Our university gait laboratory studies how people turn, walk on slopes and stumble. We need a powered ankle-foot prosthesis that drives the foot up and down and also rolls it from side to side. Able-bodied testers will wear it kneeling, with the thigh held, so that we can run trials without recruiting amputees each time. Partner laboratories want the same device, about five a year in all, and the first must be walking this season.

The swinging leg must stay light, or the tester's gait changes. The controller needs the torque at the foot in both directions. Trials are indoors, on dry floors and treadmills, with an assistant present and the tester in a fall harness. The tester must be able to stop the device by hand. When power or control is lost, the ankle must yield slowly rather than collapse. Alignment parts must interchange with our stock: 30 mm tube, pyramid adapters and flanges with four M6 on a 36 mm square.

| Need | Target or limit |
|---|---|
| Volume | 5 a year |
| Parts and making | about €9,000 each, little tooling |
| User | 80 kg |
| Peak torque, up and down / roll | 138 / 34 N·m |
| Speed, up and down / roll | 120 / 240°/s |
| Travel, each direction alone | ±35° |
| Rated drive power | 400 W |
| Battery (our packs and chargers) | 22.2 V |
| Total worn mass | 6.5 kg at most |
| Foot below the ankle joint, without leads | 270 × 80 mm at most |
| Kneeling surface, shin upright | 600 mm above floor at most |
| Anything worn on the trunk, without belt and leads | 270 × 170 × 170 mm at most |
| Ankle yield after a stop | 15°/s at most |

---

**Where the motors go**

The hard numbers are 138 N·m of push-off, 34 N·m of roll and a light leg. I take 800 N for the user.

Two 200 W gearmotors meet the power figure, and each weighs 760 g. Strapped beside the shin they would add 1.5 kg to the part that swings. I put them at the waist and pull the foot through flexible housings. This costs friction: I assume 72% for the gearheads and 85% for the housings. It also adds four hoses down the leg.

The first idea is one motor per axis. Anchors 57 mm behind the joint fit the foot's length, so 138 N·m needs 2,420 N at the foot, or about 2,850 N at the drum. On a 25 mm drum that is 36 N·m from a gearhead rated at 15. So both motors share both axes. A rear rope goes from each drum to a rear corner of the foot, and one nose rope runs from drum to drum round a pulley in front. When both rear ropes shorten, the toe goes down. When one shortens and the other lengthens, the sole rolls and the nose rope runs over its pulley.

At 15 A each motor gives 15 × 0.0205 × 81 × 0.72 = 17.9 N·m at the drum. That could pull 1,435 N, so the controller stops at 1,420 N there, which leaves 1,210 N at the foot. Two ropes on 57 mm give 138 N·m. One rope on the 28.4 mm side arm gives 34 N·m, and the controller stops there. At each push-off the gearheads carry 1,420 × 0.0125 = 17.8 N·m, above their rating of 15. That stays open: the maker must allow such peaks, or stronger gearheads must replace them. When the wearer drives the foot back, friction adds to the rope force. The controller then allows 6 A, so the ankle gives way at about 1,300 N a rope. I size the foot and its nose pulley for that.

**Rope, drum and pulley**

Steel rope with a fair margin would be about 3 mm and want 20 diameters, a 60 mm drum. That asks 1,420 × 0.030 = 43 N·m of each gearhead, and two such drums don't fit on shafts 46 mm apart. Vectran braid bends round 8 diameters. The rear ropes are 3 mm, break at 9 kN and have a factor of 6.3 at the drum. The nose rope is 2.5 mm, so its pulley needs only 20 mm at the rope's centre. By its section it breaks at about 6.2 kN, a factor of 4.4 at the drum.

The nose pulley hangs in a steel strap that loops through a bail on the plate. It takes the pull of both rope ends, 2 × 1,300 = 2,600 N. A 2 mm strap would do for only 1,400 N, and the controller would have to stop at about 80 N·m toe up. The strap is therefore 3 mm: its loop sees about 260 MPa, which the cold-bent stainless bears. A 4 mm axle would bend to 725 MPa, so it is 5 mm and sees 368. The bail's legs see about 290 MPa with the strap fully tilted. Axle and bail are of steel with a yield of 650. Prying brings each of the bail's two M5 screws to about 4 kN, so they are of class 10.9.

Fibre can't be swaged, so each end is combed out and potted in the cone of a turned stainless stop. The rear stops have 9 mm balls that swivel in bronze seats, because the rope changes angle as the foot tilts. On the drum each stop lies behind more than one dead turn.

**An ankle that tilts but doesn't twist**

A ball joint would leave twist to the ropes. A pin-and-block universal joint carries the weight and blocks twist. Its worst load is 800 + 2 × 1,300 = 3,400 N. The 5 mm cross pin sees 87 MPa in double shear. The yokes are hardened 42CrMo4, ground in line. The lower ears are narrowed to 9.5 mm so that they pass the upper ones when both axes tilt. They meet at about 44°, so the controller keeps the foot within a cone of 40°.

The foot is a bought split-toe carbon foot. Strain gauges on its two forefoot leaves read the bending about 78 mm ahead of the joint. The torque at the joint also needs the force on each leaf, so a second bridge at another distance must be added to each. Then the leaves give pitch torque from their sum and roll torque from their difference, without a load cell.

Between foot and joint lies a plate that carries the rope anchors and acts as a spring in series with them. A carbon laminate would need its own lay-up and mould. The cost aim decides for 7075 plate, milled and tapered. At the bolt holes 58.8 mm of width remains. If the flange gave no help there, 2,600 N × 39 mm would stress it to 287 MPa at the rear, and the nose pulley's 2,600 N × 41 mm to 302 MPa in front, against a yield of about 500.

The rope loop changes length as the foot moves, and rope stretch and plate bending take this up. I preload the ropes to 450 N. By estimate they stay taut to 30°.

**Shin and knee**

The pylon is 30 mm tube in 7075. A two-piece 6061 bracket clamps round it and holds four rod ends in which the housings' ferrules tilt. Each rod end stands 12 mm out of the bracket: 1,300 × 12 / 49.9 mm³ = 312 MPa in its ground neck, so I buy the heat-treated grade. A dowel into the pylon sets height and heading, and backs up the clamp against the housings' thrust.

Above the tube sit a bought clamp and pyramid, then a coupling plate and a post. The tester kneels on a nylon platform with a calf strap. Two telescopic uprights carry a thigh saddle with swinging wings. Moulds can't pay at five a year, and a welded platform would need many small brackets. The platform, saddle and wings are therefore powder-printed in PA12, with ribs, sockets and bosses in one piece.

**The drive at the waist**

The gearheads bolt to the web of a milled aluminium channel. One wall takes the four upper ferrules, which are screwed in and so serve as rope adjusters. A plate with a ball bearing for each drum closes the open end, so that the gearhead shafts don't carry the pull as cantilevers. Encoders sit on the drum ends. A back plate joins the channel through the cloth to the hip flaps, so the belt carries the drive and the pack only covers it.

A bent tray holds the battery, the acquisition unit and a carrier board with both servo amplifiers. The four housings leave through the pack's open floor and are tied at the right of thigh and platform. The gauge lead follows them, with a plug pair at the ankle.

The stop button drops the motor relay. A watchdog does the same 30 ms after the control loop falls silent. Two more relays then short the motor phases, so the ankle sinks against its own motors. A holding brake would add mass and lock the foot in a stumble.

**Assembly and service**

The pulley and seats go on the plate, then plate, base and keel are bolted together, then the heel spring goes on. Joint, pylon, bracket and knee parts follow upward. The rear ropes are potted at the foot end first, threaded through to the frame, and only then potted at the drum end, because a stop passes neither ferrule nor frame. Each drum is wound in the hand and slid on its shaft. With the bearing plate on and the shin upright, the ferrules are screwed out to set the preload. Both pack ends open by zip.

**Against the brief**

- Volume: met for 5 a year; nothing needs a mould or die of its own, just drill jigs, a bending mandrel, and simple lasts and forms for cloth and webbing.
- Cost: not costed. The bought foot, adapters and gearmotors, the printed nylon and the milled plate serve it. Parts and hours have to be added up against €9,000.
- First device this season: not shown; delivery times and the changes named here need a schedule.
- User, 80 kg: to be tested. The sums above leave margin, but the joint base is estimated at 440 MPa in push-off, and at about 500 when the nose pulley takes 2,600 N, against a yield of 650. Fatigue at the notches of base, plate and rod ends, and the printed platform's strength, have to be worked out before release.
- Pitch torque: missed with the shin leaning forward, and toe up when the foot is far from level. Toe down it is 138 N·m with the shin upright, but the arm shrinks to 52.5 mm at 10° of dorsiflexion (127 N·m) and 36 mm at 40° (87 N·m). Toe up it is also 138 N·m with the shin upright, but the nose pulley's arm shrinks to 52 mm at 40° of dorsiflexion (126 N·m) and 43 mm with the toe 40° down (105 N·m). Do your trials need more when leaning? That would take stronger gearmotors, ropes and a stronger joint base.
- Roll torque: missed on the way back from a roll. It is 34 N·m level, but back toward level only about 21 N·m at 25° and 12 N·m at 40°, and that only while the toe also pushes down. Otherwise the nose rope must balance the rear one, which leaves about 12 N·m at 25° and nothing at 40°. I ask the same here: even with the push, 34 N·m at 40° would take 2.9 times the rope force.
- Speed: to be tested under load. Unloaded, 22.2 / 0.0205 / 81 gives 13.4 rad/s at the drum, so 168 and 337°/s at the ankle.
- Travel: met, ±40° on each axis alone against ±35°. By estimate there is about 2° of play at the end.
- Power: met by the motors' rating, 2 × 200 W. Missed without end, because the amplifiers then hold only 5 A each, about 220 W in all at 22.2 V. Amplifiers that hold more than 200 / 22.2 = 9 A each must replace them, as the motors' losses come on top. Their room and the motors' heat have to be worked out.
- Battery: met in voltage, 22.2 V. Do your packs fit a bed of 72 × 42 × 34 mm and give 26 A, and which plug have they? Otherwise bed, lead or pack must change.
- Mass: estimated at 5.9 kg; to be tested on the scales. The share that swings with the leg has yet to be added up.
- Foot: met, 245 × 72 mm of 270 × 80, counting the plate's tail behind the heel.
- Kneeling surface: met, 545 mm of 600.
- Trunk unit: met, about 237 × 153 × 151 mm of 270 × 170 × 170, with stop button and ferrules fully out.
- Yield after a stop: estimated at 10°/s in pitch; to be tested. Roll has half the arm, and its yield must still be calculated.
- Alignment stock: met from the tube up. Missed at the ankle, where the pyramids and their sockets have 14° faces and the stock's 15° parts don't seat fully. Both must be cut to 15°, the yokes given the dome of a stock pyramid and the sockets a seat for it, and the yokes' thinner necks and the room round the joint worked out again.
- Torque sensing and stop by hand: the stop is built in; the gauges lack their second bridges and are still to be calibrated.

Other points stay open. Standing on the forefoot asks about 94 N·m, twice the 46 N·m that the amplifiers can drive without end. Friction helps them to hold it: at 5 A the ankle gives way at 5 / 6 × 1,300 = 1,080 N a rope, or 123 N·m with the shin upright, but only 78 N·m at 40° of dorsiflexion. The new amplifiers can hold the controller's 6 A, which makes that 94 N·m and leaves nothing over. That rests on the friction I assumed, so it is to be tested under load; if it falls short, the 6 A limit must rise until the ankle again gives way at 1,300 N a rope, for which the parts are sized. The ankle has no seals, which suits only a dry laboratory. No sum gives the life of a braid or the strength of a potted end, so a sample of each rope is pulled to its break and a set cycled before anyone walks.

The model below still has the 5 A amplifiers, the 14° pyramids and sockets and a single bridge on each leaf. I hold back its release until all three are changed.

design.py (build123d, millimetres) builds the pieces and their assembly, and ends with product, the parts list, where each made piece names the folder of its shop programs. Its other words: bodies: what moves as one, the first standing still; joins: how the copies of a body hold; joints: a tree, each at 0 in the pose drawn; couples: gears, screws, belts and cables; cables: drawn only; order: each copy with the way it comes from, and how far; show: about six seconds of the product at work; stands: false if it is held, hung or bolted down; slack: loose by nature, but captive; carries: the load of its use; yearly: how many are made in a year; spec: the ratings, loads, sizes and flows of such a product; drives: what moves each axis; tools: tool points with their payload; balances: it walks, flies, swims or balances; unit: two parts of one bought reducer or screw. Part 1 of 4:

FILE: design.py
"""Ankle-foot prosthesis with two powered axes, pulled through Bowden cables from a waist pack, on its knee adapter."""

import functools
import math

from build123d import *


# ---------------------------------------------------------------- axes
ANKLE_Z = 62  # centre of the universal joint above the sole
LEAN = 10  # the shin leans toward the toe
SWING = 40  # each way from neutral, in both axes
DP_ARM = 57  # rope anchors and rod ends, ahead of and behind the joint
IE_ARM = 28.4  # rear anchors, to each side
ROPE_D, NOSE_ROPE_D = 3, 2.5
HOUSING_D = 6  # flat-wire coil with a PTFE liner of 3.4 mm bore
GEAR_RATIO, MOTOR_WATTS, BATTERY_VOLTS = 81, 200, 22.2

# ---------------------------------------------------------------- threads and fasteners
# threads in metal that have no lock nut are set with medium threadlocker
PITCH = {2.5: 0.45, 3: 0.5, 4: 0.7, 5: 0.8, 6: 1, 8: 1.25}
CORE = {2.5: 2.05, 3: 2.5, 4: 3.3, 5: 4.2, 6: 5, 8: 6.8}
CLEAR = {2.5: 2.9, 3: 3.4, 4: 4.5, 5: 5.5, 6: 6.6}
SINK = {4: 9, 6: 13.5}  # countersinks for ISO 10642
CAP_HEAD = {5: (8.5, 5, 4), 6: (10, 6, 5)}  # diameter, height, key
BUTTON_HEAD = {2.5: (4.7, 1.4, 1.5), 3: (5.7, 1.65, 2), 4: (7.6, 2.2, 2.5), 5: (9.5, 2.75, 3), 6: (10.5, 3.3, 4)}
FLATS = {5: 8, 6: 10}
THIN_NUT_H, NUT_H = 3, 5.2  # M6
WASHER_T = {5: 1, 6: 1.6}
CLINCH_HOLE, CLINCH_BODY = {3: 4.2, 4: 5.4}, {3: (6.3, 1.5), 4: (7.9, 2)}
BREAK, SMALL_BREAK = 0.5, 0.3  # lead-in chamfers
DOWEL_D, DOWEL_L = 4, 10
DOWEL_TIGHT, DOWEL_EASY = 3.98, 4.03
REAM_STOCK, REAM_RUN = 0.2, 1.5  # the drill before a reamer: so much smaller, so much deeper

# ---------------------------------------------------------------- foot, from the sole under the joint
FOOT_L, FOOT_W = 228, 67
HEEL_X = -48
TOE_X = HEEL_X + FOOT_L
TOE_ROUND = 48
KEEL_REAR = -40
KEEL_TOP, KEEL_T = 28, 6
KEEL_BEND = (28, 91)  # the keel runs down between these
FORE_TOP, FORE_T = 14, 5.5
SPLIT_W, SPLIT_X = 1.5, 45
HEEL_END, HEEL_RISE, HEEL_FLAT, HEEL_ARCH = 113, 5, -20, (42, 14.5)
HEEL_T = (4, 5.5, 6.5)  # at the heel, the arch and the root: it gives 9 mm under 800 N and meets the keel at 1,200 N, so a stride's heel load all passes the gauges
FOOT_BOLT = (101, 16.5)
BARREL_NUT = (8, 8, 14, 2)  # diameter, length, flats and thickness of its flange
TOE_PAD_X = 117
GAUGE = (68, 89, 17.5, 24, 1.5)  # from x, to x, middle y, width, height of the coating

# four-hole prosthetic flange: M6 on a 36 mm square
FLANGE, FLANGE_HOLES, FLANGE_T = 50, 36, 5
FLANGE_R = (FLANGE - FLANGE_HOLES) / 2
FLANGE_BOLTS = [(x * FLANGE_HOLES / 2, y * FLANGE_HOLES / 2) for x in (1, -1) for y in (1, -1)]

PLATE_T, PLATE_END_T, PLATE_TAPER = 6, 4, (FLANGE / 2, 50)  # thinned from below between these x: its tail gives 1 mm at each push-off
PLATE_TOP = KEEL_TOP + PLATE_T
PLATE_REAR, PLATE_NOSE, PLATE_W, PLATE_CORNER = -65, 72, 72, 3
# each rope's end is combed out in the conical bore of a stop, degreased, potted in epoxy and proof-loaded to 3 kN
STOP_BORE, STOP_TAPER, STOP_CONE_AT, STOP_BELL_R = 3.5, 6, 2, 4  # the cone's small end, its angle a side, its start ahead of the ball's centre, and the bell mouth in front of it
# the stop of each rear rope swivels in a greased bronze seat; stop and rope are free to 36 degrees, and the range asks 35
ROPE_STOP = (9, 8, 10)  # diameters of the ball and of the shank's end, and that end from the ball's centre
STOP_UNDER = 0.5  # the ball's centre under the plate
STOP_AT = PLATE_TOP - PLATE_END_T - STOP_UNDER
ROPE_SEAT_HOLE, ROPE_SEAT_D, ROPE_SEAT_L, ROPE_SEAT_FLANGE = 11, 10.95, 3, (13, 1.5)
ROPE_CUP, ROPE_THROAT, ROPE_MOUTH = 9.05, 7.5, 9.2
ROPE_SEAT_ENDS = (STOP_UNDER - ROPE_SEAT_FLANGE[1], STOP_UNDER + ROPE_SEAT_L)

# prosthetic pyramid and its receiver with four M8 set screws
PYRAMID_AF, PYRAMID_H = 16.4, 10
PYRAMID_ANGLE = 15
YOKE_ANGLE = 14  # the yokes' pyramids and their two receivers
SOCKET_D, HUB_D = 22, 21.95
RECEIVER_D = 37
SET_SCREW_L = 12
DOME_R, DOME_AT, PYRAMID_TOP = 24, -9, 22.5  # the top pyramid stands on a dome: its radius and centre, and the pyramid's end, from the flange's face
DOME_SEAT_ANGLE, POCKET_AF, POCKET_CORNER, PYRAMID_GAP = 38, 22.4, 4, 1.5  # its receiver lets it tilt 5 degrees each way for alignment
BASE_H, BASE_FLOOR, BASE_MOUTH, BASE_MOUTH_H = 22, 2, 28, 7
BASE_T, BASE_FILLET = 6, 1.5  # the plate pries this flange with 77 N m in push-off: 440 MPa beside the rear bolts, and about 500 beside the front ones when the nose pulley takes 2,600 N, in bar that is sold hardened and tempered to a yield of 650

# pin-and-block universal joint, packed with molybdenum grease
BLOCK, BLOCK_CHAMFER = 12, 1
EAR_GAP, EAR_ROOT, ROOT_R = 12.1, 12, 1
UPPER_EAR, LOWER_EAR = (11, 5, ROOT_R), (9.5, 4, 3)  # width, and radii at tip and root; the lower ears are narrower, so that they pass the upper ones when both axes tilt
MAIN_PIN_HOLE, MAIN_PIN_D, MAIN_PIN_L, MAIN_PIN_CROSS = 8, 7.96, 21, 5.2
MAIN_PIN_SLOT = (1.5, 1)  # width and depth; it lies along the cross hole, so that a screwdriver turns that into line
CROSS_PIN_D, CROSS_PIN_TIGHT, CROSS_PIN_HOLE, CROSS_PIN_L = 5, 4.98, 5.04, 22  # it is pressed in until the flat ram meets the ear
LOWER_YOKE_L = ANKLE_Z - PLATE_TOP - BASE_FLOOR
UPPER_YOKE_L = 32
NECK_D, NECK_W = 11.2, 2  # a round groove under each yoke's pyramid leaves no sharp corner for the quench
NECK_AT = PYRAMID_H - NECK_W / 2

# nose pulley, sized for the 2,600 N at which the ankle gives way; bail and axle are of bar hardened and tempered to a yield of 650
BAIL_X, BAIL_T, BAIL_R, BAIL_EYE, BAIL_AT = 59, 6, 9, 10, 8  # its arch: thickness, outer radius, opening, centre above the plate
BAIL_ROUND = 2  # both sides of the arch are half round: it lies wholly inside the hanger's loop at any tilt, and bears near the legs
BAIL_CROWN, BAIL_RUN_OUT = 50, 6  # the outer rounding: degrees to each side of the top, and its tangents
BAIL_L, BAIL_W, BAIL_FOOT, BAIL_BLEND, BAIL_WAIST, BAIL_SCREW_Y = 38, 11, 5, 3.5, 18.6, 14
HANGER_T, HANGER_GAP, HANGER_NECK, HANGER_CHEEK = 3, 7, 7, 16
HANGER_AT, HANGER_L = 14.8, 26  # centre of its loop above the plate, and from there to the axle
SHEAVE_D, SHEAVE_W, SHEAVE_GROOVE, SHEAVE_ROPE_R = 23, 6.6, 3, 10
SHEAVE_FLARE = 30  # of each flank: it leads a slack rope back into the groove
AXLE_HOLE, AXLE_D, AXLE_HEAD, AXLE_HEAD_H, AXLE_L = 5, 4.94, 7, 1.5, 15.2
CLIP_GROOVE, CLIP_T, CLIP_W, CLIP_D = 3.2, 0.6, 0.7, 7  # clip and groove to DIN 6799
CLIP_AT = HANGER_GAP + 2 * HANGER_T + 0.2

ANCHORS = [(-DP_ARM, -IE_ARM), (-DP_ARM, IE_ARM)]
BAIL_HOLES = [(BAIL_X, -BAIL_SCREW_Y), (BAIL_X, BAIL_SCREW_Y)]
HANGER_FLARE = (HANGER_L - 17, HANGER_L - 6)
HANGER_TOP = HANGER_L + HANGER_CHEEK / 2
HANGER_STRIP = ([(HANGER_TOP, HANGER_GAP / 2, 180), (HANGER_TOP, 0, 0)], HANGER_T, Plane((-HANGER_GAP / 2 - HANGER_T, 0, HANGER_TOP), (0, 0, -1), (0, -1, 0)))
SHEAVE_ROOT_D = 2 * SHEAVE_ROPE_R - NOSE_ROPE_D

# ---------------------------------------------------------------- shin, from the joint's centre along the pylon
PYLON_D, PYLON_WALL = 30, 2  # standard 30 mm prosthetic tube
SLEEVE_D, SLEEVE_BORE, SLEEVE_L = 34, 30.1, 27
WEB_T, WEB_HOLE, SOCKET_DEEP = 3, 12, 15  # inside the adapters
RECEIVER_H, RING_D, RING_W, RINGS_AT = 20, 35.8, 0.9, (-1.9, 0.4)
PYLON_FROM, PYLON_L = UPPER_YOKE_L + WEB_T, 285
PYLON_TO = PYLON_FROM + PYLON_L
LUG_X, LUG_W, LUG_H, LUG_SCREW_X = 27, 16, 14, 21.5
SLIT_W, SLIT_SAW, SLIT_SAW_X, SLIT_RUN = 1.6, 50, 35, 7

BRACKET_AT, BRACKET_H, ARM_H = 82.5, 29, 15
BRACKET_GAP, BRACKET_REACH, BRACKET_HUB, HUB_CHAMFER, TAIL_CORNER = 1.5, 45, 20, 6, 3
NOSE_W, NOSE_BLEND, FRONT_W, TAIL_W = 38, 5, 53, 72
CLAMP_Y, CLAMP_Z = 20.5, 21.5  # two screws from behind, high up, where the ropes' pull opens the split
KEY_PIN_IN, KEY_PIN_HOLE = 2.5, 4.1  # a dowel in the rear half enters the pylon: it sets height and heading, and takes the housings' thrust
FRONT_ROD_Y = 11.5
ROD_AT = BRACKET_AT + ARM_H / 2
TAIL_WINDOW = (40, 26, 7.5)  # width, bottom of the bay from the pylon's axis, corner
ROD_END_HEAD, ROD_END_C, ROD_END_BALL, ROD_END_B = 22, 7, 12.7, 9  # heavy rod end with a 6 mm bore
ROD_END_RACE, OIL_HOLE, OIL_HOLE_ANGLE = 16, 2, 105  # the seam round its race, and the oil hole in its rim
ROD_END_M, ROD_END_NECK, ROD_END_H, ROD_END_TL = 8, 7.98, 38, 11  # its ground neck takes the bending in a reamed bore, 330 MPa at most; the thread only keeps it in
FERRULE_D, FERRULE_HEAD, FERRULE_STEM, FERRULE_BORE = 9, 14, 24, 3.3
FERRULE_SEAT, FERRULE_SEAT_L, FERRULE_RELIEF = 6.1, 10, (4.7, 2)
FERRULE_AF, FERRULE_FLATS_L = 8, 5
BELL_R, BELL_L = 8, 2.5  # the rope leaves each ferrule through a polished bell mouth, which opens to 18 degrees
FERRULE_AT = 10.5  # its shoulder above the ball's centre

SHOE_AT, SHOE_H, SHOE_W, SHOE_T = 46, 15, 20, 2.5  # the board saddle's shoe, under the hose clamp
STRAP_BAND = (12, 0.7)  # hose clamp: width, thickness
AMP_W, AMP_H, AMP_AT, AMP_Y = 46, 32, 41, -26  # bridge amplifier: its middle along the pylon, its underside
AMP_HOLES = [(x * 19.5, y * 12.5) for x in (1, -1) for y in (1, -1)]
AMP_PLUGS = {"gauges": (0, -11.5), "lead": (19, 0)}
COUPLER_SIZE, COUPLER_Y, COUPLER_AT = (11, 8, 18), 30.5, 42  # it lies on the hose clamp's worm
BOARD_T, BOARD_CORNER, BOARD_HOLE = 1.6, 2, {2.5: 2.7, 3: 3.2}

PYRAMID_FACE = PYLON_TO + WEB_T + PYRAMID_GAP + PYRAMID_TOP
COUPLING_X, COUPLING_T, COUPLING_RECESS = (-28, 40), 10, 2
POST_X, POST_D, POST_SEAT, POST_L, POST_BORE, POST_BORE_L = 15, 27.95, 28, 105, 20, 72
POST_FLANGE_T, POST_FILLET, POST_PILOT_H = 8, 4, 1.8  # the post stands on a four-hole flange of its own
POST_AT = PYRAMID_FACE + COUPLING_T
POST_BOLT_AT, POST_BOLT_HOLE = 403, 6.1
POST_BOLTS = [(POST_X + x, y) for x, y in FLANGE_BOLTS]

CLAMP_SOCKET = (0, PYRAMID_GAP, PYRAMID_ANGLE)
SLEEVE_END = -WEB_T - SLEEVE_L  # adapters: the receiver's floor is z = 0 and its mouth is up
LUG_BLEND, LUG_SCREW_Z = 3.5, SLEEVE_END + LUG_H / 2
CLAMP_SCREWS = [(CLAMP_Y, CLAMP_Z), (-CLAMP_Y, CLAMP_Z)]
CLAMP_THREAD_L = 11
ROD_NECK_L = ROD_END_H - ROD_END_TL - (DP_ARM - BRACKET_REACH)
ROD_THREAD_L = ROD_NECK_L + ROD_END_TL + 1
AMP_POST = 6

# ---------------------------------------------------------------- knee adapter, from the platform's rim over the pylon
PLATFORM_AT = 481
PLATFORM_X, PLATFORM_W, PLATFORM_R = (-212, 112), 130, (22, 26)
SKIRT_H, SKIRT_T, DECK_AT, DECK_T = 43, 3, -8, 3.5
RIB_T, RIB_PITCH, RIB_END = 2.5, 56, 76  # the lattice under the deck
BELLY = [(-212, -56), (-190, -60), (-120, -60), (-20, -74), (50, -74), (RIB_END, -68)]
BELLY_W = 60
POST_SOCKET_D, POST_SOCKET_BORE, POST_SOCKET_AF, POST_SOCKET_END = 42, 28, 40, -89
POST_SOCKET_L = POST_AT + POST_L - PLATFORM_AT - POST_SOCKET_END
POST_RELIEF = (29, 5)  # diameter and length, where the drill runs out
POST_SLIT = (1.5, 34)  # width and length; the cross bolt draws the socket shut on the post
UPRIGHT_X, UPRIGHT_Y = 95, 38
FOOTING_W, FOOTING_END, FOOTING_FLOOR, FOOTING_BOLT = 34, -70, 4, -56
RAIL = (-112, 30, -36, -27, 5)  # from x, to x, from z, to z, proud
VENTS = (-96, 18, 7)  # shallow slots above the rail: first x, pitch, count
BOSS = (62, -23, 22, 3)  # x, z, diameter, proud
PAD_X, PAD_W, PAD_T, PAD_R = (-206, 74), 120, 10, 18
WEBBING_W, WEBBING_T = 38, 1.5  # standard 38 mm webbing
WEBBING_PLAY, WEBBING_BAR = 0.2, 4  # between two layers, and the width of a buckle's bar
STRAP_X, STRAP_TOP, STRAP_R = -146, 90, (17, 41)
STRAP_TAIL_OUT, STRAP_TAIL_END = 6, -62  # the free end hangs over the right keeper; it lets the strap out by 170 mm
STRAP_LAP = 70  # degrees of the arch over which the fixed end is sewn down
KEEPER_L, KEEPER_H, KEEPER_T, KEEPER_AT, KEEPER_SCREWS = 62, 34, 4.5, -18, 24
BUCKLE, BUCKLE_PITCH = (37, 45, 5), 11

UPRIGHT_D, UPRIGHT_WALL, INNER_D, INNER_WALL = 22, 1.2, 19, 1.5
UPRIGHT_FROM, UPRIGHT_L = PLATFORM_AT + FOOTING_END + FOOTING_FLOOR, 278
PIN_AT, PIN_PITCH, PIN_HOLES, PIN_HOLE_D = 532, 25, 6, 5.2
PIN_HOLE_MOUTH = PIN_HOLE_D + 2 * BREAK  # the uprights' holes lie open to the hand, so their edges are broken
SADDLE_AT, SADDLE_H, SADDLE_ROOF, SADDLE_BOLT, SADDLE_SOCKET = 696, 36, 4, 26, 30
INNER_L = 213
INNER_FROM = SADDLE_AT + SADDLE_H - SADDLE_ROOF - INNER_L
TUBE_COLLAR_D, TUBE_COLLAR_H, TUBE_COLLAR_LIP = 27, 19, 2
PRINT_PLAY = 0.4
PIVOT_X, PIVOT_Y, PIVOT_D, PIVOT_H = 21, 56, 22, 17
PIVOT_TEETH, TOOTH_H, TOOTH_R = 36, 0.7, (8.4, 10.8)  # face teeth hold each wing in steps of 10 degrees, from one step inward: the pads close to 112 mm
THUMB_SCREW_L = 35
GRIP_X, GRIP_Z, GRIP_D, GRIP_L, HANDLE_Y = 84, 43, 28, 96, 30
GRIP_WALL, GRIP_DRAIN = 5, 5  # the powder runs out of the hollow grip through a hole in each end
WING_T, PADDLE_X, PADDLE_Y, PADDLE_H = 10, (-96, -50), 87, 43
WING_ROOT = (59, 72)  # inner and outer face beside the saddle
THIGH_PAD = (40, 37, 5)

BUCKLE_AT = STRAP_TOP + 2 * WEBBING_T + WEBBING_PLAY
UPRIGHT_HOLES = [PLATFORM_AT + FOOTING_BOLT - UPRIGHT_FROM, *(PIN_AT + k * PIN_PITCH - UPRIGHT_FROM for k in range(PIN_HOLES))]
INNER_HOLES = [PIN_AT - INNER_FROM, SADDLE_AT + SADDLE_BOLT - INNER_FROM]

# ---------------------------------------------------------------- drive, from the gearheads' faces, z along their shafts
# all of it lies inside the pack
DRIVE_X = 23  # each gearmotor from the middle
GEARHEAD_D, GEARHEAD_L, PILOT_D, PILOT_H, GEARHEAD_PCD = 42, 70, 28, 2, 35  # 42 mm planetary gearhead
SHAFT_D, SHAFT_L, KEY, KEY_L, KEY_AT, KEY_SEAT, KEYWAY = 12, 31, 4, 20, 19, 3.5, 7.8  # key and keyway to DIN 6885
MOTOR_D, MOTOR_L = 30, 64
GEARHEAD_BOLTS = [(x * GEARHEAD_PCD / 2 * math.sqrt(0.5), y * GEARHEAD_PCD / 2 * math.sqrt(0.5)) for x in (1, -1) for y in (1, -1)]
FRAME_W, FRAME_H, FRAME_L, FRAME_WEB, FRAME_WALL, FRAME_R, FRAME_HOLE = 90, 54, 33, 5, 8, 2, 20
PILOT_SEAT, PILOT_SEAT_H = 28.03, 2.2
WALL_Y = (FRAME_H - FRAME_WALL) / 2
PLATE_SCREWS = [(x * DRIVE_X, y * WALL_Y) for x in (1, -1) for y in (1, -1)]
PLATE_DOWELS = [(0, WALL_Y), (0, -WALL_Y)]
TOP_SCREW_X, TRAY_SCREW_Z, MOUNT_SCREW_Z = 12, 8, 24
DRUM_R = 12.5  # to the rear rope's centre
DRUM_AT, BARREL_D, BAND_D = 5.5, 21.8, 24
BAND_W, LEAD, GROOVE_FLOOR, GROOVE_ANGLE = 10, 3.2, 1.7, 60  # both ropes of a drum lie in one right-hand groove and leave it half a turn apart
ROPE_AT, GROOVE_ROOT_D = (DRUM_AT + FRAME_L) / 2, 2 * DRUM_R - ROPE_D
# each rope's stop lies in a pocket of the drum, behind more than one dead turn
DRUM_STOP = (6.5, 7, 7)  # diameters of the ball and of the shank's end, and that end from the ball's centre
DRUM_POCKET, DRUM_STOP_R, DRUM_STOP_Z = 6.7, 9.3, 9.3  # pocket, and the ball's centre from the axis and from the band's middle
SHANK_BED_D, SHANK_BED_W, SHANK_BED_AT = 20, 7.2, (-7, 15.3)  # a keyseat behind the pocket takes the stop's shank
ROPE_SLOT_W, ROPE_SLOT_BLEND = 3.4, 7
# three of the rope's twelve strands run on through the resin as a tail; a flanged screw holds it down, so that a slack rope can't lift the stop out
ROPE_TAIL_D, ROPE_SCREW_M, ROPE_SCREW_Z = 1.5, 3, 10
ROPE_SCREW = (6, 6.9, 0.7)  # length, and its flange's diameter and thickness
ROPE_CLAMPS = (ROPE_AT - ROPE_SCREW_Z, ROPE_AT + ROPE_SCREW_Z)
SEAT_PLACES = [(side * DRIVE_X + way * DRUM_R, ROPE_AT + (side + way) * LEAD / 4) for side in (-1, 1) for way in (-1, 1)]  # the outer two carry the rear ropes
# the ropes are set to 450 N with the shin upright, which stretches them and bends the plate by 10 mm in all. That keeps them taut to 30 degrees, and a stride takes 6 mm of it;
# at 40 degrees the loop is 16 mm longer, and the foot has 2 degrees of play
ADJUSTER_OUT = 12  # the upper ferrules screw into the frame and stand 8 to 18 out of it; with the lower ones' 7 each, that is 68 mm for rigging and for the ropes' bedding in
BEARING = (20, 32, 7)  # 6804; the gearhead locates the shaft, so its outer ring floats
BEARING_PLATE_T, BEARING_LIP, BEARING_SEAT, BEARING_FLOAT, JOURNAL_D = 8.5, 29.5, 32.01, 0.5, 20.01
DRUM_END = FRAME_L + BEARING[2]
STUB_D, STUB_L, STUB_FLANGE, STUB_FLANGE_T, STUB_AF, STUB_PILOT, STUB_THREAD = 6, 13, 22, 2.5, 19, 11.95, 9
STUB_BODY = DRUM_END - SHAFT_L - 0.5
SHEET_T, SHEET_R = 2, 2
MOUNT_AT, MOUNT_W, MOUNT_DOWN, MOUNT_FROM, MOUNT_HOLE = 44, 76, -21, 17, 10
ENCODER_D, ENCODER_H, ENCODER_EARS, ENCODER_EAR_T = 22, 11, 15, 2.5
TRAY_W, TRAY_FROM, TRAY_TO, TRAY_DOWN = 84, 14, -130, 7  # tray and the layout on it
TRAY_TOP = FRAME_H / 2 + SHEET_T
CARRIER_X, CARRIER_W, CARRIER_Z, STANDOFF_L = (-49, 65), 84, -45, 25
CARRIER_HOLES = [(x * 42, y * 37.5) for x in (1, -1) for y in (1, -1)]
MODULE, MODULE_AT, MODULE_ROW = (43, 32), (40, 17), 19
CARRIER_PLUGS = {"battery": (-43.5, 5), "stop": (-29, 37), "5 V": (-31, -37), "phases 1": (-9, -36), "phases 2": (-9, 36), "hall 1": (28, -38), "hall 2": (28, 38), "set 1": (55, -38), "set 2": (56, 38)}
DAQ, DAQ_SCREWS = (64, 23, 85), 30
BATTERY, BATTERY_Z, BATTERY_PAD_T = (72, 42, 34), -113, 2
TIE_W, TIE_T, TIE_SLOT = 12, 1, (3, 14)
STAND_W, STAND_AT, STAND_TOP, STOP_Y, STOP_HOLE = 40, 60, 66, 52, 16.2  # the stop button's stand: width, front face, upper edge; the button's axis and hole
BACK_TO, BACK_LOW, BACK_TOP, BACK_JOG = -83, -15.5, 64, 45  # the back plate hangs the drive on the belt: far end, lower and upper edge, and the angle of its jog
BACK_SCREW_Y = 22.5
BACK_SCREWS = [(BACK_SCREW_Y, 8), (BACK_SCREW_Y, 25), (-BACK_SCREW_Y, 8)]  # y and z, on the frame's side

PLATE_THREAD_L, BACK_THREAD_L, DOWEL_DEEP = 9, 8, 7
TOP_SCREWS = [(side * TOP_SCREW_X, z) for side in (1, -1) for z in (TRAY_SCREW_Z, MOUNT_SCREW_Z)]
BAND = (ROPE_AT - BAND_W / 2, ROPE_AT + BAND_W / 2)
DRUM_STOPS = [(side, ROPE_AT + side * DRUM_STOP_Z) for side in (-1, 1)]  # toward -y or +y, and z
STUB_TOP, STUB_END, STUB_RELIEF = STUB_FLANGE_T + STUB_L, -STUB_BODY - STUB_THREAD, (3, 1.6)
MOUNT_STRIP = ([(MOUNT_AT - SHEET_R - MOUNT_FROM, SHEET_R, 90), (FRAME_H / 2 - SHEET_R - MOUNT_DOWN, 0, 0)], SHEET_T, Plane((0, TRAY_TOP, MOUNT_FROM), (0, 0, 1), (1, 0, 0)))
STAND_STRIP = ([(STAND_AT - SHEET_T - SHEET_R - MOUNT_FROM, SHEET_R, 90), (STAND_TOP - TRAY_TOP - SHEET_T - SHEET_R, 0, 0)], SHEET_T, Plane((0, TRAY_TOP, MOUNT_FROM), (0, 0, 1), (-1, 0, 0)))
ENCODER_SCREWS = [(x * DRIVE_X, y * ENCODER_EARS) for x in (1, -1) for y in (1, -1)]
TRAY_STRIP = ([(TRAY_FROM - TRAY_TO - SHEET_R, SHEET_R, 90), (FRAME_H / 2 - SHEET_R - TRAY_DOWN, 0, 0)], SHEET_T, Plane((0, TRAY_TOP, TRAY_FROM), (0, 0, -1), (-1, 0, 0)))
TRAY_HOLES = ([(CLEAR[4], side * TOP_SCREW_X, TRAY_SCREW_Z) for side in (1, -1)] + [(CLEAR[3], y, CARRIER_Z + x) for x, y in CARRIER_HOLES]
              + [(CLEAR[3], 0, CARRIER_Z + side * DAQ_SCREWS) for side in (1, -1)])
TIE_X = BATTERY[0] / 2 + TIE_SLOT[0] / 2

# ---------------------------------------------------------------- waist pack: x along it, -y outward
PACK_AT, PACK_YAW, PACK_SAG, PACK_TIP = (194, -72, 893), 40, 30, 12
PACK_D, PACK_H, PACK_X, CLOTH_T, SEAM_GAP = 112, 118, (-68, 88), 1.5, 0.5
PACK_R = (11, 11, 16, 24)  # corners: low back, low front, high front, high back
SIDE_POCKET, END_PANEL = (44, 24), (18, 14)  # depth, and how far the rim draws in
POCKET, POCKET_R, POCKET_DOME, POCKET_AT = (138, 88), 22, (30, 7), (10, -1)
FACE_INSET, POCKET_SLIT = 5, 3
POCKET_ZIP = ((56, 34), 84, 14, 80, 8)  # its outer corner, then straight, inside radius, angle and straight
DRIVE_AT = (38, 0, -PACK_H / 2 + CLOTH_T + FRAME_H / 2)
LEAD_HOLE, LEAD_AT = 8, (18, 0)
MOUTH_X, MOUTH_W = 46, 89  # the floor is open from here to the far lid, so that the drive slides in with its ropes on; the frame closes it
STOP_WINDOW = 32  # round the stop button in the far end panel
VENT_D, VENT_X, VENT_Y = 8, (-45, -33, -21, -9, 3), 23  # air comes in under the motors and leaves at the back of the top
COMPUTER, COMPUTER_X, COMPUTER_SCREWS = (92, 22, 62), 18, 29
PORT_D, PORT_X, POCKET_VENTS = 20, -42, (20, 73)  # the vents' pitch along and across
ZIP_W, ZIP_T = 8, 2
ZIP_START, MAIN_ZIP_END, END_ZIP_END = -36, 21, 30  # each end of the pack opens as a lid: the near one hinges on the front, the far one on the back
BELT_TILT, BELT_AT = 6, (-8, 4)
FLAP_T, FLAP_W, FLAP_X, FLAP_R, FLAP_ANGLE = 2, (96, 48), (15, 80, 95), 85, 50
BELT_SCREWS = [(x * 24, z * 18) for x in (1, -1) for z in (1, -1)]  # through both flaps and the pack into the back plate
BELT_WASHER = (4.3, 16, 1.2)
BELT_FROM, BELT_SIDE = 60, 55  # the belt behind the wearer; with its tail it fits girths of 750 to 1,250 mm
BELT_LAP, CLASP_BAR_TOP = 48, 8  # the sewn end's length, and the height at which the webbing turns over the clasp's bars

# the stop button
EMERGENCY_STOP_D = 16  # threaded body in the hole
EMERGENCY_STOP_COLLAR = 20  # collar diameter
EMERGENCY_STOP_COLLAR_H = 5  # collar height
EMERGENCY_STOP_HEAD = 30  # mushroom head diameter
EMERGENCY_STOP_HEAD_H = 14  # head height
EMERGENCY_STOP_RISE = 27  # head's top above the panel, without a key
EMERGENCY_STOP_TRAVEL = 4  # travel to the latch
EMERGENCY_STOP_KEY_D = 0  # lock barrel in the head, 0 for twist release
EMERGENCY_STOP_PANEL = 2  # panel thickness that it is drawn for
EMERGENCY_STOP_MAX_PANEL = 3.5  # thickest panel
EMERGENCY_STOP_NUT = 20  # fixing ring diameter
EMERGENCY_STOP_NUT_H = 4  # fixing ring height
EMERGENCY_STOP_DEEP = 28  # depth behind the panel's front, without solder tabs
EMERGENCY_STOP_BLOCK_W = 8.8  # width of one contact block
EMERGENCY_STOP_BLOCK_L = 17.8  # length of the contact blocks
EMERGENCY_STOP_BLOCKS = 2  # contact blocks side by side
EMERGENCY_STOP_SCREW = 0  # head of a terminal screw, turned from behind (0: solder tabs)
EMERGENCY_STOP_TERM_W = 2.8  # solder tab's width (0: screw terminals)
EMERGENCY_STOP_TERM_T = 0.5  # solder tab's thickness
EMERGENCY_STOP_TERM_L = 6  # solder tab's length

# the belt's clasp
SIDE_RELEASE_BUCKLE_STRAP = 38  # width of the strap
SIDE_RELEASE_BUCKLE_W = 43.5  # width
SIDE_RELEASE_BUCKLE_H = 8.5  # thickness
SIDE_RELEASE_BUCKLE_L = 63  # length, closed
SIDE_RELEASE_BUCKLE_SOCKET = 41  # length of the socket
SIDE_RELEASE_BUCKLE_SLOT = 4  # length of a strap slot
SIDE_RELEASE_BUCKLE_BAR = 4  # width of a strap bar
SIDE_RELEASE_BUCKLE_WALL = 1.5  # wall over the prongs
SIDE_RELEASE_BUCKLE_RING = 7.5  # length of the socket's closed mouth

BOTTOM_HOLES = [(LEAD_HOLE, *LEAD_AT), *((VENT_D, x, y) for x in VENT_X for y in (VENT_Y, -VENT_Y))]
FRONT_HOLES = [(PORT_D, PORT_X, POCKET_AT[1]), *((CLEAR[3], COMPUTER_X + side * COMPUTER_SCREWS, POCKET_AT[1]) for side in (1, -1)),
               *((VENT_D, POCKET_AT[0] + k * POCKET_VENTS[0], POCKET_AT[1] + side * POCKET_VENTS[1] / 2) for k in range(-2, 3) for side in (1, -1))]
POCKET_PANEL = [(-62, 22, 1.5), (-62, -37, 20), (56, -37, 14), (62, -16, 2), (14, -20, 110), (-34, -6, 70)]
SIDE_ZIP_AT = 28
SIDE_SEAM = SIDE_ZIP_AT + ZIP_W / 2
STOP_Z = DRIVE_AT[2] + STOP_Y
END_ZIP_X = PACK_X[1] - ZIP_W
FLAP_STRIP = ([(FLAP_X[2] - FLAP_X[0], FLAP_R, FLAP_ANGLE), (8, 0, 0)], FLAP_T, Plane.XZ)
FLAP_REACH = FLAP_X[2] - FLAP_X[0] + (FLAP_R + FLAP_T) * math.sin(math.radians(FLAP_ANGLE))
BELT_R = FLAP_R - WEBBING_T
JOG_L = (PACK_D / 2 - CLOTH_T - SHEET_T - FRAME_W / 2 - (2 * SHEET_R + SHEET_T) * (1 - math.cos(math.radians(BACK_JOG)))) / math.sin(math.radians(BACK_JOG))
JOG_RUN = JOG_L * math.cos(math.radians(BACK_JOG)) + (2 * SHEET_R + SHEET_T) * math.sin(math.radians(BACK_JOG))
BACK_STRIP = ([(FRAME_L, SHEET_R, BACK_JOG), (JOG_L, SHEET_R, -BACK_JOG), (-BACK_TO - JOG_RUN, 0, 0)], SHEET_T, Plane((FRAME_W / 2, 0, FRAME_L), (0, 0, -1), (0, -1, 0)))


def frame(origin, x, z):
    return Plane(origin, x_dir=x, z_dir=z).location


LEG = Pos(0, 0, ANKLE_Z) * Rot(0, LEAN, 0)
PACK = Pos(*PACK_AT) * Rot(0, 0, PACK_YAW) * Rot(0, PACK_SAG, 0) * Rot(PACK_TIP, 0, 0)
DRIVE = PACK * frame(DRIVE_AT, (0, 1, 0), (1, 0, 0))
BELT = PACK * Pos(BELT_AT[0], PACK_D / 2, BELT_AT[1]) * Rot(0, -BELT_TILT, 0)
BELT_FIXINGS = [BELT * frame((x, 0, z), (1, 0, 0), (0, 1, 0)) for x, z in BELT_SCREWS]  # on the pack's back, pointing outward
FLIP = Rot(180, 0, 0)
CUT = Mode.SUBTRACT
FROM_BASE = (Align.CENTER, Align.CENTER, Align.MIN)


# ================================================================ features
def block(x0, x1, y0, y1, z0, z1, mode=Mode.ADD):
    with Locations(((x0 + x1) / 2, (y0 + y1) / 2, (z0 + z1) / 2)):
        Box(abs(x1 - x0), abs(y1 - y0), abs(z1 - z0), mode=mode)


def rod(d, at, along, length, mode=Mode.ADD):
    with Locations(Plane(at, z_dir=along)):
        Cylinder(d / 2, length, align=FROM_BASE, mode=mode)


def disc(d, z0, z1, at=(0, 0), mode=Mode.ADD):
    rod(d, (*at, z0), (0, 0, z1 - z0), abs(z1 - z0), mode)


def hole(d, at, along, depth):
    rod(d, at, along, depth, CUT)


def tapped(m, at, along, depth):
    """A blind thread; the core hole runs three pitches further."""
    hole(m, at, along, depth)
    hole(CORE[m], at, along, depth + 3 * PITCH[m])


def mouth(wide, d, at, along):
    with Locations(Plane(at, z_dir=along)):
        Cone(wide / 2, d / 2, (wide - d) / 2, align=FROM_BASE, mode=CUT)


def countersink(m, at, along):
    mouth(SINK[m], CLEAR[m], at, along)


def outline(points, plane=Plane.XY):
    """A face from corners (x, y) or (x, y, radius)."""
    with BuildSketch(plane) as face:
        with BuildLine():
            Polyline([p[:2] for p in points], close=True)
        make_face()
        for p in points:
            if len(p) > 2 and p[2]:
                fillet(face.vertices().sort_by_distance((*p[:2], 0))[0], p[2])
    return face.sketch


def turned(points):
    revolve(outline(points, Plane.XZ), Axis.Z)


def groove(d, z0, z1):
    revolve(outline([(d / 2, z0), (d, z0), (d, z1), (d / 2, z1)], Plane.XZ), Axis.Z, mode=CUT)


def cove(d, z, width):
    """A groove with a round bottom."""
    with BuildSketch(Plane.XZ) as section:
        with Locations((d, z)):
            SlotOverall(d, width)
    revolve(section.sketch, Axis.Z, mode=CUT)


def ribbon(path, t, plane):
    """The edge of a strip that runs along x and curls toward y, or away from it at a negative angle: (straight, inside radius, angle) in turn."""
    at, heading, under, over = Vector(0, 0), 0, [], []
    for straight, radius, angle in path:
        ahead, up = Vector(1, 0).rotate(Axis.Z, heading), Vector(0, 1).rotate(Axis.Z, heading)
        end = at + ahead * straight
        under.append(Edge.make_line(at, end))
        over.append(Edge.make_line(at + up * t, end + up * t))
        at = end
        if angle:
            reach = radius + t if angle > 0 else -radius
            centre = end + up * reach
            for edges, r in ((under, reach), (over, reach - t)):
                edges.append(Edge.make_three_point_arc(*(centre - up.rotate(Axis.Z, a) * r for a in (0, angle / 2, angle))))
            at, heading = centre - up.rotate(Axis.Z, angle) * reach, heading + angle
    ends = [Edge.make_line(under[0] @ 0, over[0] @ 0), Edge.make_line(under[-1] @ 1, over[-1] @ 1)]
    return plane * Face(Wire(under + over + ends))


def round_a_bar(run, height):
    """Webbing runs past the middle of a buckle's bar, turns away from the body, over the bar at a height above its own back, and heads back on top of itself."""
    t, r = WEBBING_T, WEBBING_BAR / 2
    return [(run + r - t, t, -90), (height - t, r, -180), (height - 2 * t - WEBBING_PLAY, t, 90)]


BAR_EXIT = WEBBING_BAR / 2 + 2 * WEBBING_T  # from the bar's middle to where the webbing lies flat again


def hexagon(flats, z0, z1, mode=Mode.ADD):
    with BuildSketch(Plane.XY.offset(z0)) as face:
        RegularPolygon(flats / 2, 6, major_radius=False)
    extrude(face.sketch, z1 - z0, mode=mode)


def flange_outline():
    return [(x * FLANGE / 2, y * FLANGE / 2, FLANGE_R) for x, y in ((1, -1), (1, 1), (-1, 1), (-1, -1))]


def pyramid_neck(angle, depth=PYRAMID_H):
    """From the axis to a face, so far from the pyramid's end."""
    return PYRAMID_AF / 2 - depth * math.tan(math.radians(angle))


def pyramid_flats(end, angle):
    """Four undercut faces on a round stub whose end lies at z = end and points up."""
    wide, neck = PYRAMID_AF / 2, pyramid_neck(angle)
    for x in ((1, 0, 0), (0, 1, 0), (-1, 0, 0), (0, -1, 0)):
        plane = Plane((0, 0, end), x_dir=x, z_dir=Vector(x).cross(Vector(0, 0, 1)))
        extrude(outline([(wide, 0), (neck, -PYRAMID_H), (SOCKET_D, -PYRAMID_H), (SOCKET_D, 0)], plane), SOCKET_D, both=True, mode=CUT)


def set_screw_ways(floor, gap=0, angle=YOKE_ANGLE):
    """Tip and outward way of the four set screws of a receiver that opens upward; its floor lies at z = floor, a gap under the pyramid's end."""
    r, out, up = pyramid_neck(angle, PYRAMID_H / 2 - gap), math.cos(math.radians(angle)), math.sin(math.radians(angle))
    return [(Vector(r * x, r * y, floor + PYRAMID_H / 2), Vector(out * x, out * y, up)) for x, y in ((1, 0), (0, 1), (-1, 0), (0, -1))]


def set_screw_holes(*socket):
    for tip, out in set_screw_ways(*socket):
        hole(8, tip, out, SET_SCREW_L + 2)


# ================================================================ standard parts
def shank(m, length):
    turned([(0, 0), (m / 2, 0), (m / 2, 0.1 * m - length), (0.4 * m, -length), (0, -length)])


def make_button_screw(m, length):
    d, h, key = BUTTON_HEAD[m]
    with BuildPart() as screw:
        shank(m, length)
        with BuildSketch(Plane.XZ):
            with BuildLine():
                Polyline((0.21 * d, h), (0, h), (0, 0), (d / 2, 0), (d / 2, 0.15 * h))
                RadiusArc((d / 2, 0.15 * h), (0.21 * d, h), -0.62 * d)
            make_face()
        revolve(axis=Axis.Z)
        hexagon(key, 0.35 * h, h, CUT)
    return screw.part


def make_cap_screw(m, length):
    d, h, key = CAP_HEAD[m]
    with BuildPart() as screw:
        shank(m, length)
        turned([(0, 0), (d / 2, 0), (d / 2, 0.9 * h), (0.45 * d, h), (0, h)])
        hexagon(key, 0.45 * h, h, CUT)
    return screw.part


def make_sunk_screw(m, length):
    with BuildPart() as screw:
        shank(m, length)
        turned([(0, 0), (1.12 * m, 0), (m / 2, -0.62 * m), (0, -0.62 * m)])
        hexagon(0.625 * m, -0.44 * m, 0, CUT)
    return screw.part


def make_set_screw():
    with BuildPart() as screw:
        turned([(0, 0), (4, 0), (4, 0.6 - SET_SCREW_L), (3.4, -SET_SCREW_L), (0, -SET_SCREW_L)])
        hexagon(4, -4.7, 0, CUT)
    return screw.part


def make_tapping_screw():
    with BuildPart() as screw:
        turned([(0, 2.4), (1.8, 2.4), (2.75, 1.4), (2.75, 0), (1.45, 0), (1.45, -10.7), (0.3, -13), (0, -13)])
        block(-1.5, 1.5, -0.3, 0.3, 1, 2.4, CUT)
        block(-0.3, 0.3, -1.5, 1.5, 1, 2.4, CUT)
    return screw.part


def make_nut(m, h, collar=0):
    flats = FLATS[m]
    with BuildPart() as nut:
        hexagon(flats, 0, h)
        edge = 0.06 * flats
        revolve(outline([(0, 0), (flats / 2, 0), (0.58 * flats, edge), (0.58 * flats, h - edge), (flats / 2, h), (0, h)], Plane.XZ), Axis.Z, mode=Mode.INTERSECT)
        if collar:
            turned([(0, h), (0.47 * flats, h), (0.4 * flats, h + collar), (0, h + collar)])
        disc(m, 0, h + collar, mode=CUT)
    return nut.part


def make_barrel_nut():
    d, length, flats, t = BARREL_NUT
    with BuildPart() as nut:
        hexagon(flats, -t, 0)
        disc(d, 0, length)
        disc(6, -t, length, mode=CUT)
    return nut.part


def make_clinch_nut(m):
    d, h = CLINCH_BODY[m]
    with BuildPart() as nut:
        disc(d, 0, h)
        disc(CLINCH_HOLE[m], -0.9, 0)
        disc(m, -0.9, h, mode=CUT)
    return nut.part


def make_rope_screw():
    length, flange, t = ROPE_SCREW
    d, h, key = BUTTON_HEAD[ROPE_SCREW_M]
    with BuildPart() as screw:
        shank(ROPE_SCREW_M, length)
        turned([(0, 0), (flange / 2, 0), (flange / 2, t), (d / 2 - 0.3, t), (0.3 * d, h, 1), (0, h)])
        hexagon(key, 0.35 * h, h, CUT)
    return screw.part


def make_ring(bore, d, h):
    with BuildPart() as ring:
        disc(d, 0, h)
        disc(bore, 0, h, mode=CUT)
    return ring.part


def make_dowel(d, length):
    with BuildPart() as pin:
        disc(d, 0, length)
        chamfer(pin.edges().filter_by(GeomType.CIRCLE), 0.4)
    return pin.part


def make_clip():
    with BuildPart() as clip:
        disc(CLIP_D, 0, CLIP_T)
        disc(CLIP_GROOVE, 0, CLIP_T, mode=CUT)
        block(0, CLIP_D, -1.35, 1.35, 0, CLIP_T, CUT)
    return clip.part


def make_standoff():
    with BuildPart() as standoff:
        hexagon(5.5, 0, STANDOFF_L)
        disc(3, 0, 8, mode=CUT)
        disc(3, STANDOFF_L - 8, STANDOFF_L, mode=CUT)
    return standoff.part


def make_thumb_screw():
    with BuildPart() as screw:
        shank(6, THUMB_SCREW_L)
        turned([(0, 0), (5.5, 0), (5.5, 8), (10, 8, 1), (10, 16, 1.5), (0, 16)])
        with Locations((0, 0, 12)), PolarLocations(10.6, 16):
            Cylinder(1.2, 8, mode=CUT)
    return screw.part

def make_rod_end():
    """The ball's bore runs along z, the stud along -x."""
    with BuildPart() as body:
        Cylinder(ROD_END_HEAD / 2, ROD_END_C)
        fillet(body.edges().filter_by(GeomType.CIRCLE), 1)
        rod(ROD_END_NECK, (-ROD_END_B, 0, 0), (-1, 0, 0), ROD_END_H - ROD_END_B)
        rod(ROD_END_M, (-ROD_END_H, 0, 0), (1, 0, 0), ROD_END_TL)
        chamfer(body.edges().sort_by(Axis.X)[0], 0.8)
        Sphere(ROD_END_BALL / 2 + 0.03, mode=CUT)
        with Locations((0, 0, ROD_END_C / 2), (0, 0, -ROD_END_C / 2)):
            Torus(ROD_END_RACE / 2, 0.4, mode=CUT)
        hole(OIL_HOLE, (0, 0, 0), Vector(1, 0).rotate(Axis.Z, OIL_HOLE_ANGLE), ROD_END_HEAD)
    return body.part


def make_rod_end_ball():
    with BuildPart() as ball:
        Sphere(ROD_END_BALL / 2)
        Box(ROD_END_HEAD, ROD_END_HEAD, ROD_END_B, mode=Mode.INTERSECT)
        Cylinder(3, ROD_END_B, mode=CUT)
    return ball.part


def make_buckle():
    length, width, h = BUCKLE
    with BuildPart() as buckle:
        with BuildSketch():
            RectangleRounded(length, width, 3)
            with GridLocations(BUCKLE_PITCH, 0, 3, 1):
                RectangleRounded(BUCKLE_PITCH - WEBBING_BAR, WEBBING_W + 2, 1, mode=CUT)
        extrude(amount=h)
        chamfer(buckle.faces().sort_by(Axis.Z)[-1].outer_wire().edges(), 1)
    return buckle.part


def make_side_release_buckle_socket():
    deep = SIDE_RELEASE_BUCKLE_SOCKET - 1.6 * SIDE_RELEASE_BUCKLE_BAR - SIDE_RELEASE_BUCKLE_SLOT  # the pocket for the prongs
    with BuildPart() as socket:
        with BuildSketch():
            with Locations((-SIDE_RELEASE_BUCKLE_SOCKET / 2, 0)):
                RectangleRounded(SIDE_RELEASE_BUCKLE_SOCKET, SIDE_RELEASE_BUCKLE_W, 0.1 * SIDE_RELEASE_BUCKLE_W)
            for side in (-1, 1):  # bays where fingers reach the prongs
                with Locations((-SIDE_RELEASE_BUCKLE_RING - 0.45 * (deep - SIDE_RELEASE_BUCKLE_RING), side * SIDE_RELEASE_BUCKLE_W * 0.62)):
                    Ellipse(0.42 * (deep - SIDE_RELEASE_BUCKLE_RING), 0.27 * SIDE_RELEASE_BUCKLE_W, mode=Mode.SUBTRACT)
        extrude(amount=SIDE_RELEASE_BUCKLE_H)
        with BuildSketch(Plane.XZ):  # side view: thinner towards the strap
            Polygon((0, 0), (0, SIDE_RELEASE_BUCKLE_H), (-deep * 0.7, SIDE_RELEASE_BUCKLE_H), (-SIDE_RELEASE_BUCKLE_SOCKET, 0.72 * SIDE_RELEASE_BUCKLE_H), (-SIDE_RELEASE_BUCKLE_SOCKET, 0.28 * SIDE_RELEASE_BUCKLE_H), (-deep * 0.7, 0), align=None)
        extrude(amount=SIDE_RELEASE_BUCKLE_W, both=True, mode=Mode.INTERSECT)
        fillet(socket.faces().sort_by(Axis.Z)[-1].edges() + socket.faces().sort_by(Axis.Z)[0].edges(), 0.06 * SIDE_RELEASE_BUCKLE_H)
        with Locations((-deep / 2, 0, SIDE_RELEASE_BUCKLE_H / 2)):
            Box(deep, 0.84 * SIDE_RELEASE_BUCKLE_W, SIDE_RELEASE_BUCKLE_H - 2 * SIDE_RELEASE_BUCKLE_WALL, mode=Mode.SUBTRACT)
        with Locations((-SIDE_RELEASE_BUCKLE_RING - 0.43 * (deep - SIDE_RELEASE_BUCKLE_RING), 0, SIDE_RELEASE_BUCKLE_H / 2)):  # the windows at the sides
            Box(0.86 * (deep - SIDE_RELEASE_BUCKLE_RING), SIDE_RELEASE_BUCKLE_W + 1, SIDE_RELEASE_BUCKLE_H - 2 * SIDE_RELEASE_BUCKLE_WALL, mode=Mode.SUBTRACT)
        with Locations((-SIDE_RELEASE_BUCKLE_SOCKET + SIDE_RELEASE_BUCKLE_BAR + SIDE_RELEASE_BUCKLE_SLOT / 2, 0)):
            Box(SIDE_RELEASE_BUCKLE_SLOT, SIDE_RELEASE_BUCKLE_STRAP + 1, 3 * SIDE_RELEASE_BUCKLE_H, mode=Mode.SUBTRACT)
    return socket.part


def make_side_release_buckle_plug():
    tip, base = SIDE_RELEASE_BUCKLE_SOCKET - 1.6 * SIDE_RELEASE_BUCKLE_BAR - SIDE_RELEASE_BUCKLE_SLOT - 1, SIDE_RELEASE_BUCKLE_L - SIDE_RELEASE_BUCKLE_SOCKET
    arm, thick = 0.42 * SIDE_RELEASE_BUCKLE_W - 0.2, 0.09 * SIDE_RELEASE_BUCKLE_W
    with BuildPart() as plug:
        with BuildSketch(Plane.XY.offset(SIDE_RELEASE_BUCKLE_WALL + 0.2)):
            for side in (-1, 1):  # prongs, each with a shoulder behind the socket's mouth
                with BuildLine():
                    Polyline((1, side * (arm - thick)), (1, side * arm), (-SIDE_RELEASE_BUCKLE_RING - 0.2, side * arm), (-SIDE_RELEASE_BUCKLE_RING - 0.2, side * SIDE_RELEASE_BUCKLE_W / 2))
                    Spline((-SIDE_RELEASE_BUCKLE_RING - 0.2, side * SIDE_RELEASE_BUCKLE_W / 2), (-0.5 * (SIDE_RELEASE_BUCKLE_RING + tip), side * 0.47 * SIDE_RELEASE_BUCKLE_W), (-tip, side * 0.24 * SIDE_RELEASE_BUCKLE_W))
                    Polyline((-tip, side * 0.24 * SIDE_RELEASE_BUCKLE_W), (-tip, side * 0.17 * SIDE_RELEASE_BUCKLE_W), (-0.5 * (SIDE_RELEASE_BUCKLE_RING + tip), side * (arm - thick)), (1, side * (arm - thick)))
                make_face()
            with Locations((1 - tip * 0.42, 0)):
                Rectangle(tip * 0.84, 0.12 * SIDE_RELEASE_BUCKLE_W)  # the guide between them
        extrude(amount=SIDE_RELEASE_BUCKLE_H - 2 * SIDE_RELEASE_BUCKLE_WALL - 0.4)
        with BuildSketch(Plane.XZ):  # side view of the half that stays outside
            Polygon((0.1, 0), (0.1, SIDE_RELEASE_BUCKLE_H), (0.2 * base, SIDE_RELEASE_BUCKLE_H), (base, 0.7 * SIDE_RELEASE_BUCKLE_H), (base, 0.3 * SIDE_RELEASE_BUCKLE_H), (0.2 * base, 0), align=None)
        extrude(amount=SIDE_RELEASE_BUCKLE_W / 2, both=True)
        fillet(plug.edges().group_by(Axis.X)[-1].filter_by(Axis.Z), 0.1 * SIDE_RELEASE_BUCKLE_W)
        with Locations(*[(base - SIDE_RELEASE_BUCKLE_BAR - SIDE_RELEASE_BUCKLE_SLOT / 2 - k * (SIDE_RELEASE_BUCKLE_BAR + SIDE_RELEASE_BUCKLE_SLOT), 0) for k in (0, 1)]):
            Box(SIDE_RELEASE_BUCKLE_SLOT, SIDE_RELEASE_BUCKLE_STRAP + 1, 3 * SIDE_RELEASE_BUCKLE_H, mode=Mode.SUBTRACT)
    return plug.part


# ================================================================ foot
def keel_line(top, fore):
    """Top or underside of the keel where it runs down from the ankle to the forefoot."""
    x0, x1 = KEEL_BEND
    return Bezier((x0, top), (x0 + 30, top), (x1 - 27, fore), (x1, fore))


def sole_outline(rear):
    with BuildSketch() as sole:
        with Locations((rear + FOOT_W / 2, 0)):
            Circle(FOOT_W / 2)
            Rectangle(TOE_X - TOE_ROUND - rear - FOOT_W / 2, FOOT_W, align=(Align.MIN, Align.CENTER))
        with Locations((TOE_X - TOE_ROUND, 0)):
            Ellipse(TOE_ROUND, FOOT_W / 2)
    return sole.sketch


def foot_bolt_holes():
    for side in (1, -1):
        disc(BARREL_NUT[0] + 0.2, 0, KEEL_TOP, (FOOT_BOLT[0], side * FOOT_BOLT[1]), CUT)


def make_keel():
    x0, x1 = KEEL_BEND
    under, sole = KEEL_TOP - KEEL_T, FORE_TOP - FORE_T
    with BuildPart() as keel:
        with BuildSketch(Plane.XZ):
            with BuildLine():
                Polyline((x0, KEEL_TOP), (HEEL_X, KEEL_TOP), (HEEL_X, under), (x0, under))
                keel_line(KEEL_TOP, FORE_TOP)
                keel_line(under, sole)
                Polyline((x1, FORE_TOP), (TOE_PAD_X, FORE_TOP), (TOE_X + 1, FORE_TOP - 2.5), (TOE_X + 1, sole), (x1, sole))
            make_face()
        extrude(amount=FOOT_W, both=True)
        extrude(sole_outline(KEEL_REAR), KEEL_TOP + 1, mode=Mode.INTERSECT)
        block(SPLIT_X, TOE_X, -SPLIT_W / 2, SPLIT_W / 2, 0, KEEL_TOP, CUT)
        for at in FLANGE_BOLTS:
            disc(CLEAR[6], 0, KEEL_TOP, at, CUT)
            countersink(6, (*at, under), (0, 0, 1))
        foot_bolt_holes()
    return keel.part


def make_heel_spring():
    top, x1 = FORE_TOP - FORE_T, KEEL_BEND[1]
    (end, arch, root), (_, _, flats, flange) = HEEL_T, BARREL_NUT
    with BuildPart() as heel:
        with BuildSketch(Plane.XZ):
            with BuildLine():
                Spline((HEEL_FLAT, HEEL_RISE + end), HEEL_ARCH, (x1, top), tangents=((1, 0), (1, 0)))
                Spline((HEEL_FLAT, HEEL_RISE), (HEEL_ARCH[0], HEEL_ARCH[1] - arch), (x1, top - root), tangents=((1, 0), (1, 0)))
                Polyline((HEEL_FLAT, HEEL_RISE), (HEEL_X - 1, HEEL_RISE), (HEEL_X - 1, HEEL_RISE + end), (HEEL_FLAT, HEEL_RISE + end))
                Polyline((x1, top), (HEEL_END, top), (HEEL_END, top - root), (x1, top - root))
            make_face()
        extrude(amount=FOOT_W, both=True)
        extrude(sole_outline(HEEL_X), KEEL_TOP, both=True, mode=Mode.INTERSECT)
        block(HEEL_X, x1 - 10, -SPLIT_W / 2, SPLIT_W / 2, -1, KEEL_TOP, CUT)
        foot_bolt_holes()
        with BuildSketch(Plane.XY.offset(top - root)):
            with Locations(*[(FOOT_BOLT[0], side * FOOT_BOLT[1]) for side in (1, -1)]):
                RegularPolygon((flats + 0.2) / 2, 6, major_radius=False)
        extrude(amount=flange, mode=CUT)
    return heel.part


def make_toe_pad():
    with BuildPart() as pad:
        extrude(sole_outline(HEEL_X), (FORE_TOP - FORE_T) / 2, both=True)
        block(TOE_PAD_X, TOE_X, SPLIT_W / 2, FOOT_W, -FORE_TOP, FORE_TOP, Mode.INTERSECT)
    return pad.part


def make_gauge():
    """A full bridge of foil gauges under its coating."""
    x0, x1, _, width, h = GAUGE
    with BuildPart() as gauge:
        with BuildSketch(Plane.XZ):
            with BuildLine():
                low, high = keel_line(KEEL_TOP, FORE_TOP), keel_line(KEEL_TOP + h, FORE_TOP + h)
                Line(low @ 0, high @ 0)
                Line(low @ 1, high @ 1)
            make_face()
        extrude(amount=width, both=True)
        with BuildSketch():
            with Locations(((x0 + x1) / 2, 0)):
                RectangleRounded(x1 - x0, width, 4)
        extrude(amount=KEEL_TOP, mode=Mode.INTERSECT)
    return gauge.part


def plate_outline():
    w = PLATE_W / 2
    return [(PLATE_REAR, -w, PLATE_CORNER), (PLATE_NOSE, -w, w - 0.5), (PLATE_NOSE, w, w - 0.5), (PLATE_REAR, w, PLATE_CORNER)]


def make_spring_plate():
    root, land = PLATE_TAPER
    thinned, end = PLATE_T - PLATE_END_T, PLATE_NOSE + 1
    with BuildPart() as plate:
        extrude(outline(plate_outline()), PLATE_T, dir=(0, 0, 1))
        for side in (1, -1):
            extrude(outline([(side * root, 0), (side * land, thinned), (side * end, thinned), (side * end, 0)], Plane.XZ), PLATE_W, both=True, mode=CUT)
        for d, places in ((CLEAR[6], FLANGE_BOLTS), (CLEAR[5], BAIL_HOLES), (ROPE_SEAT_HOLE, ANCHORS)):
            for at in places:
                disc(d, 0, PLATE_T, at, CUT)
    return plate.part


def rope_seat_outside():
    r, flange, (under, top) = ROPE_SEAT_D / 2, ROPE_SEAT_FLANGE[0] / 2, ROPE_SEAT_ENDS
    return [(r - 0.1, top), (r, top - 0.1), (r, STOP_UNDER), (flange, STOP_UNDER), (flange, under)]


def rope_seat_mouth():
    """From the top down to the throat, where the cup begins."""
    return [(ROPE_MOUTH / 2, ROPE_SEAT_ENDS[1]), (ROPE_THROAT / 2, math.sqrt(ROPE_CUP ** 2 - ROPE_THROAT ** 2) / 2)]


def rope_seat_flare():
    """From the underside up to the cup's rim: room for the stop's shank to swing."""
    under = ROPE_SEAT_ENDS[0]
    return [(ROPE_CUP / 2 - under, under), (ROPE_CUP / 2, 0)]


def make_rope_seat():
    """From the ball's centre; its flange bears under the plate."""
    flare, mouth_line = rope_seat_flare(), rope_seat_mouth()
    with BuildPart() as seat:
        with BuildSketch(Plane.XZ):
            with BuildLine():
                Polyline(*mouth_line[::-1], *rope_seat_outside(), *flare)
                RadiusArc(mouth_line[1], flare[1], ROPE_CUP / 2)
            make_face()
        revolve(axis=Axis.Z)
    return seat.part
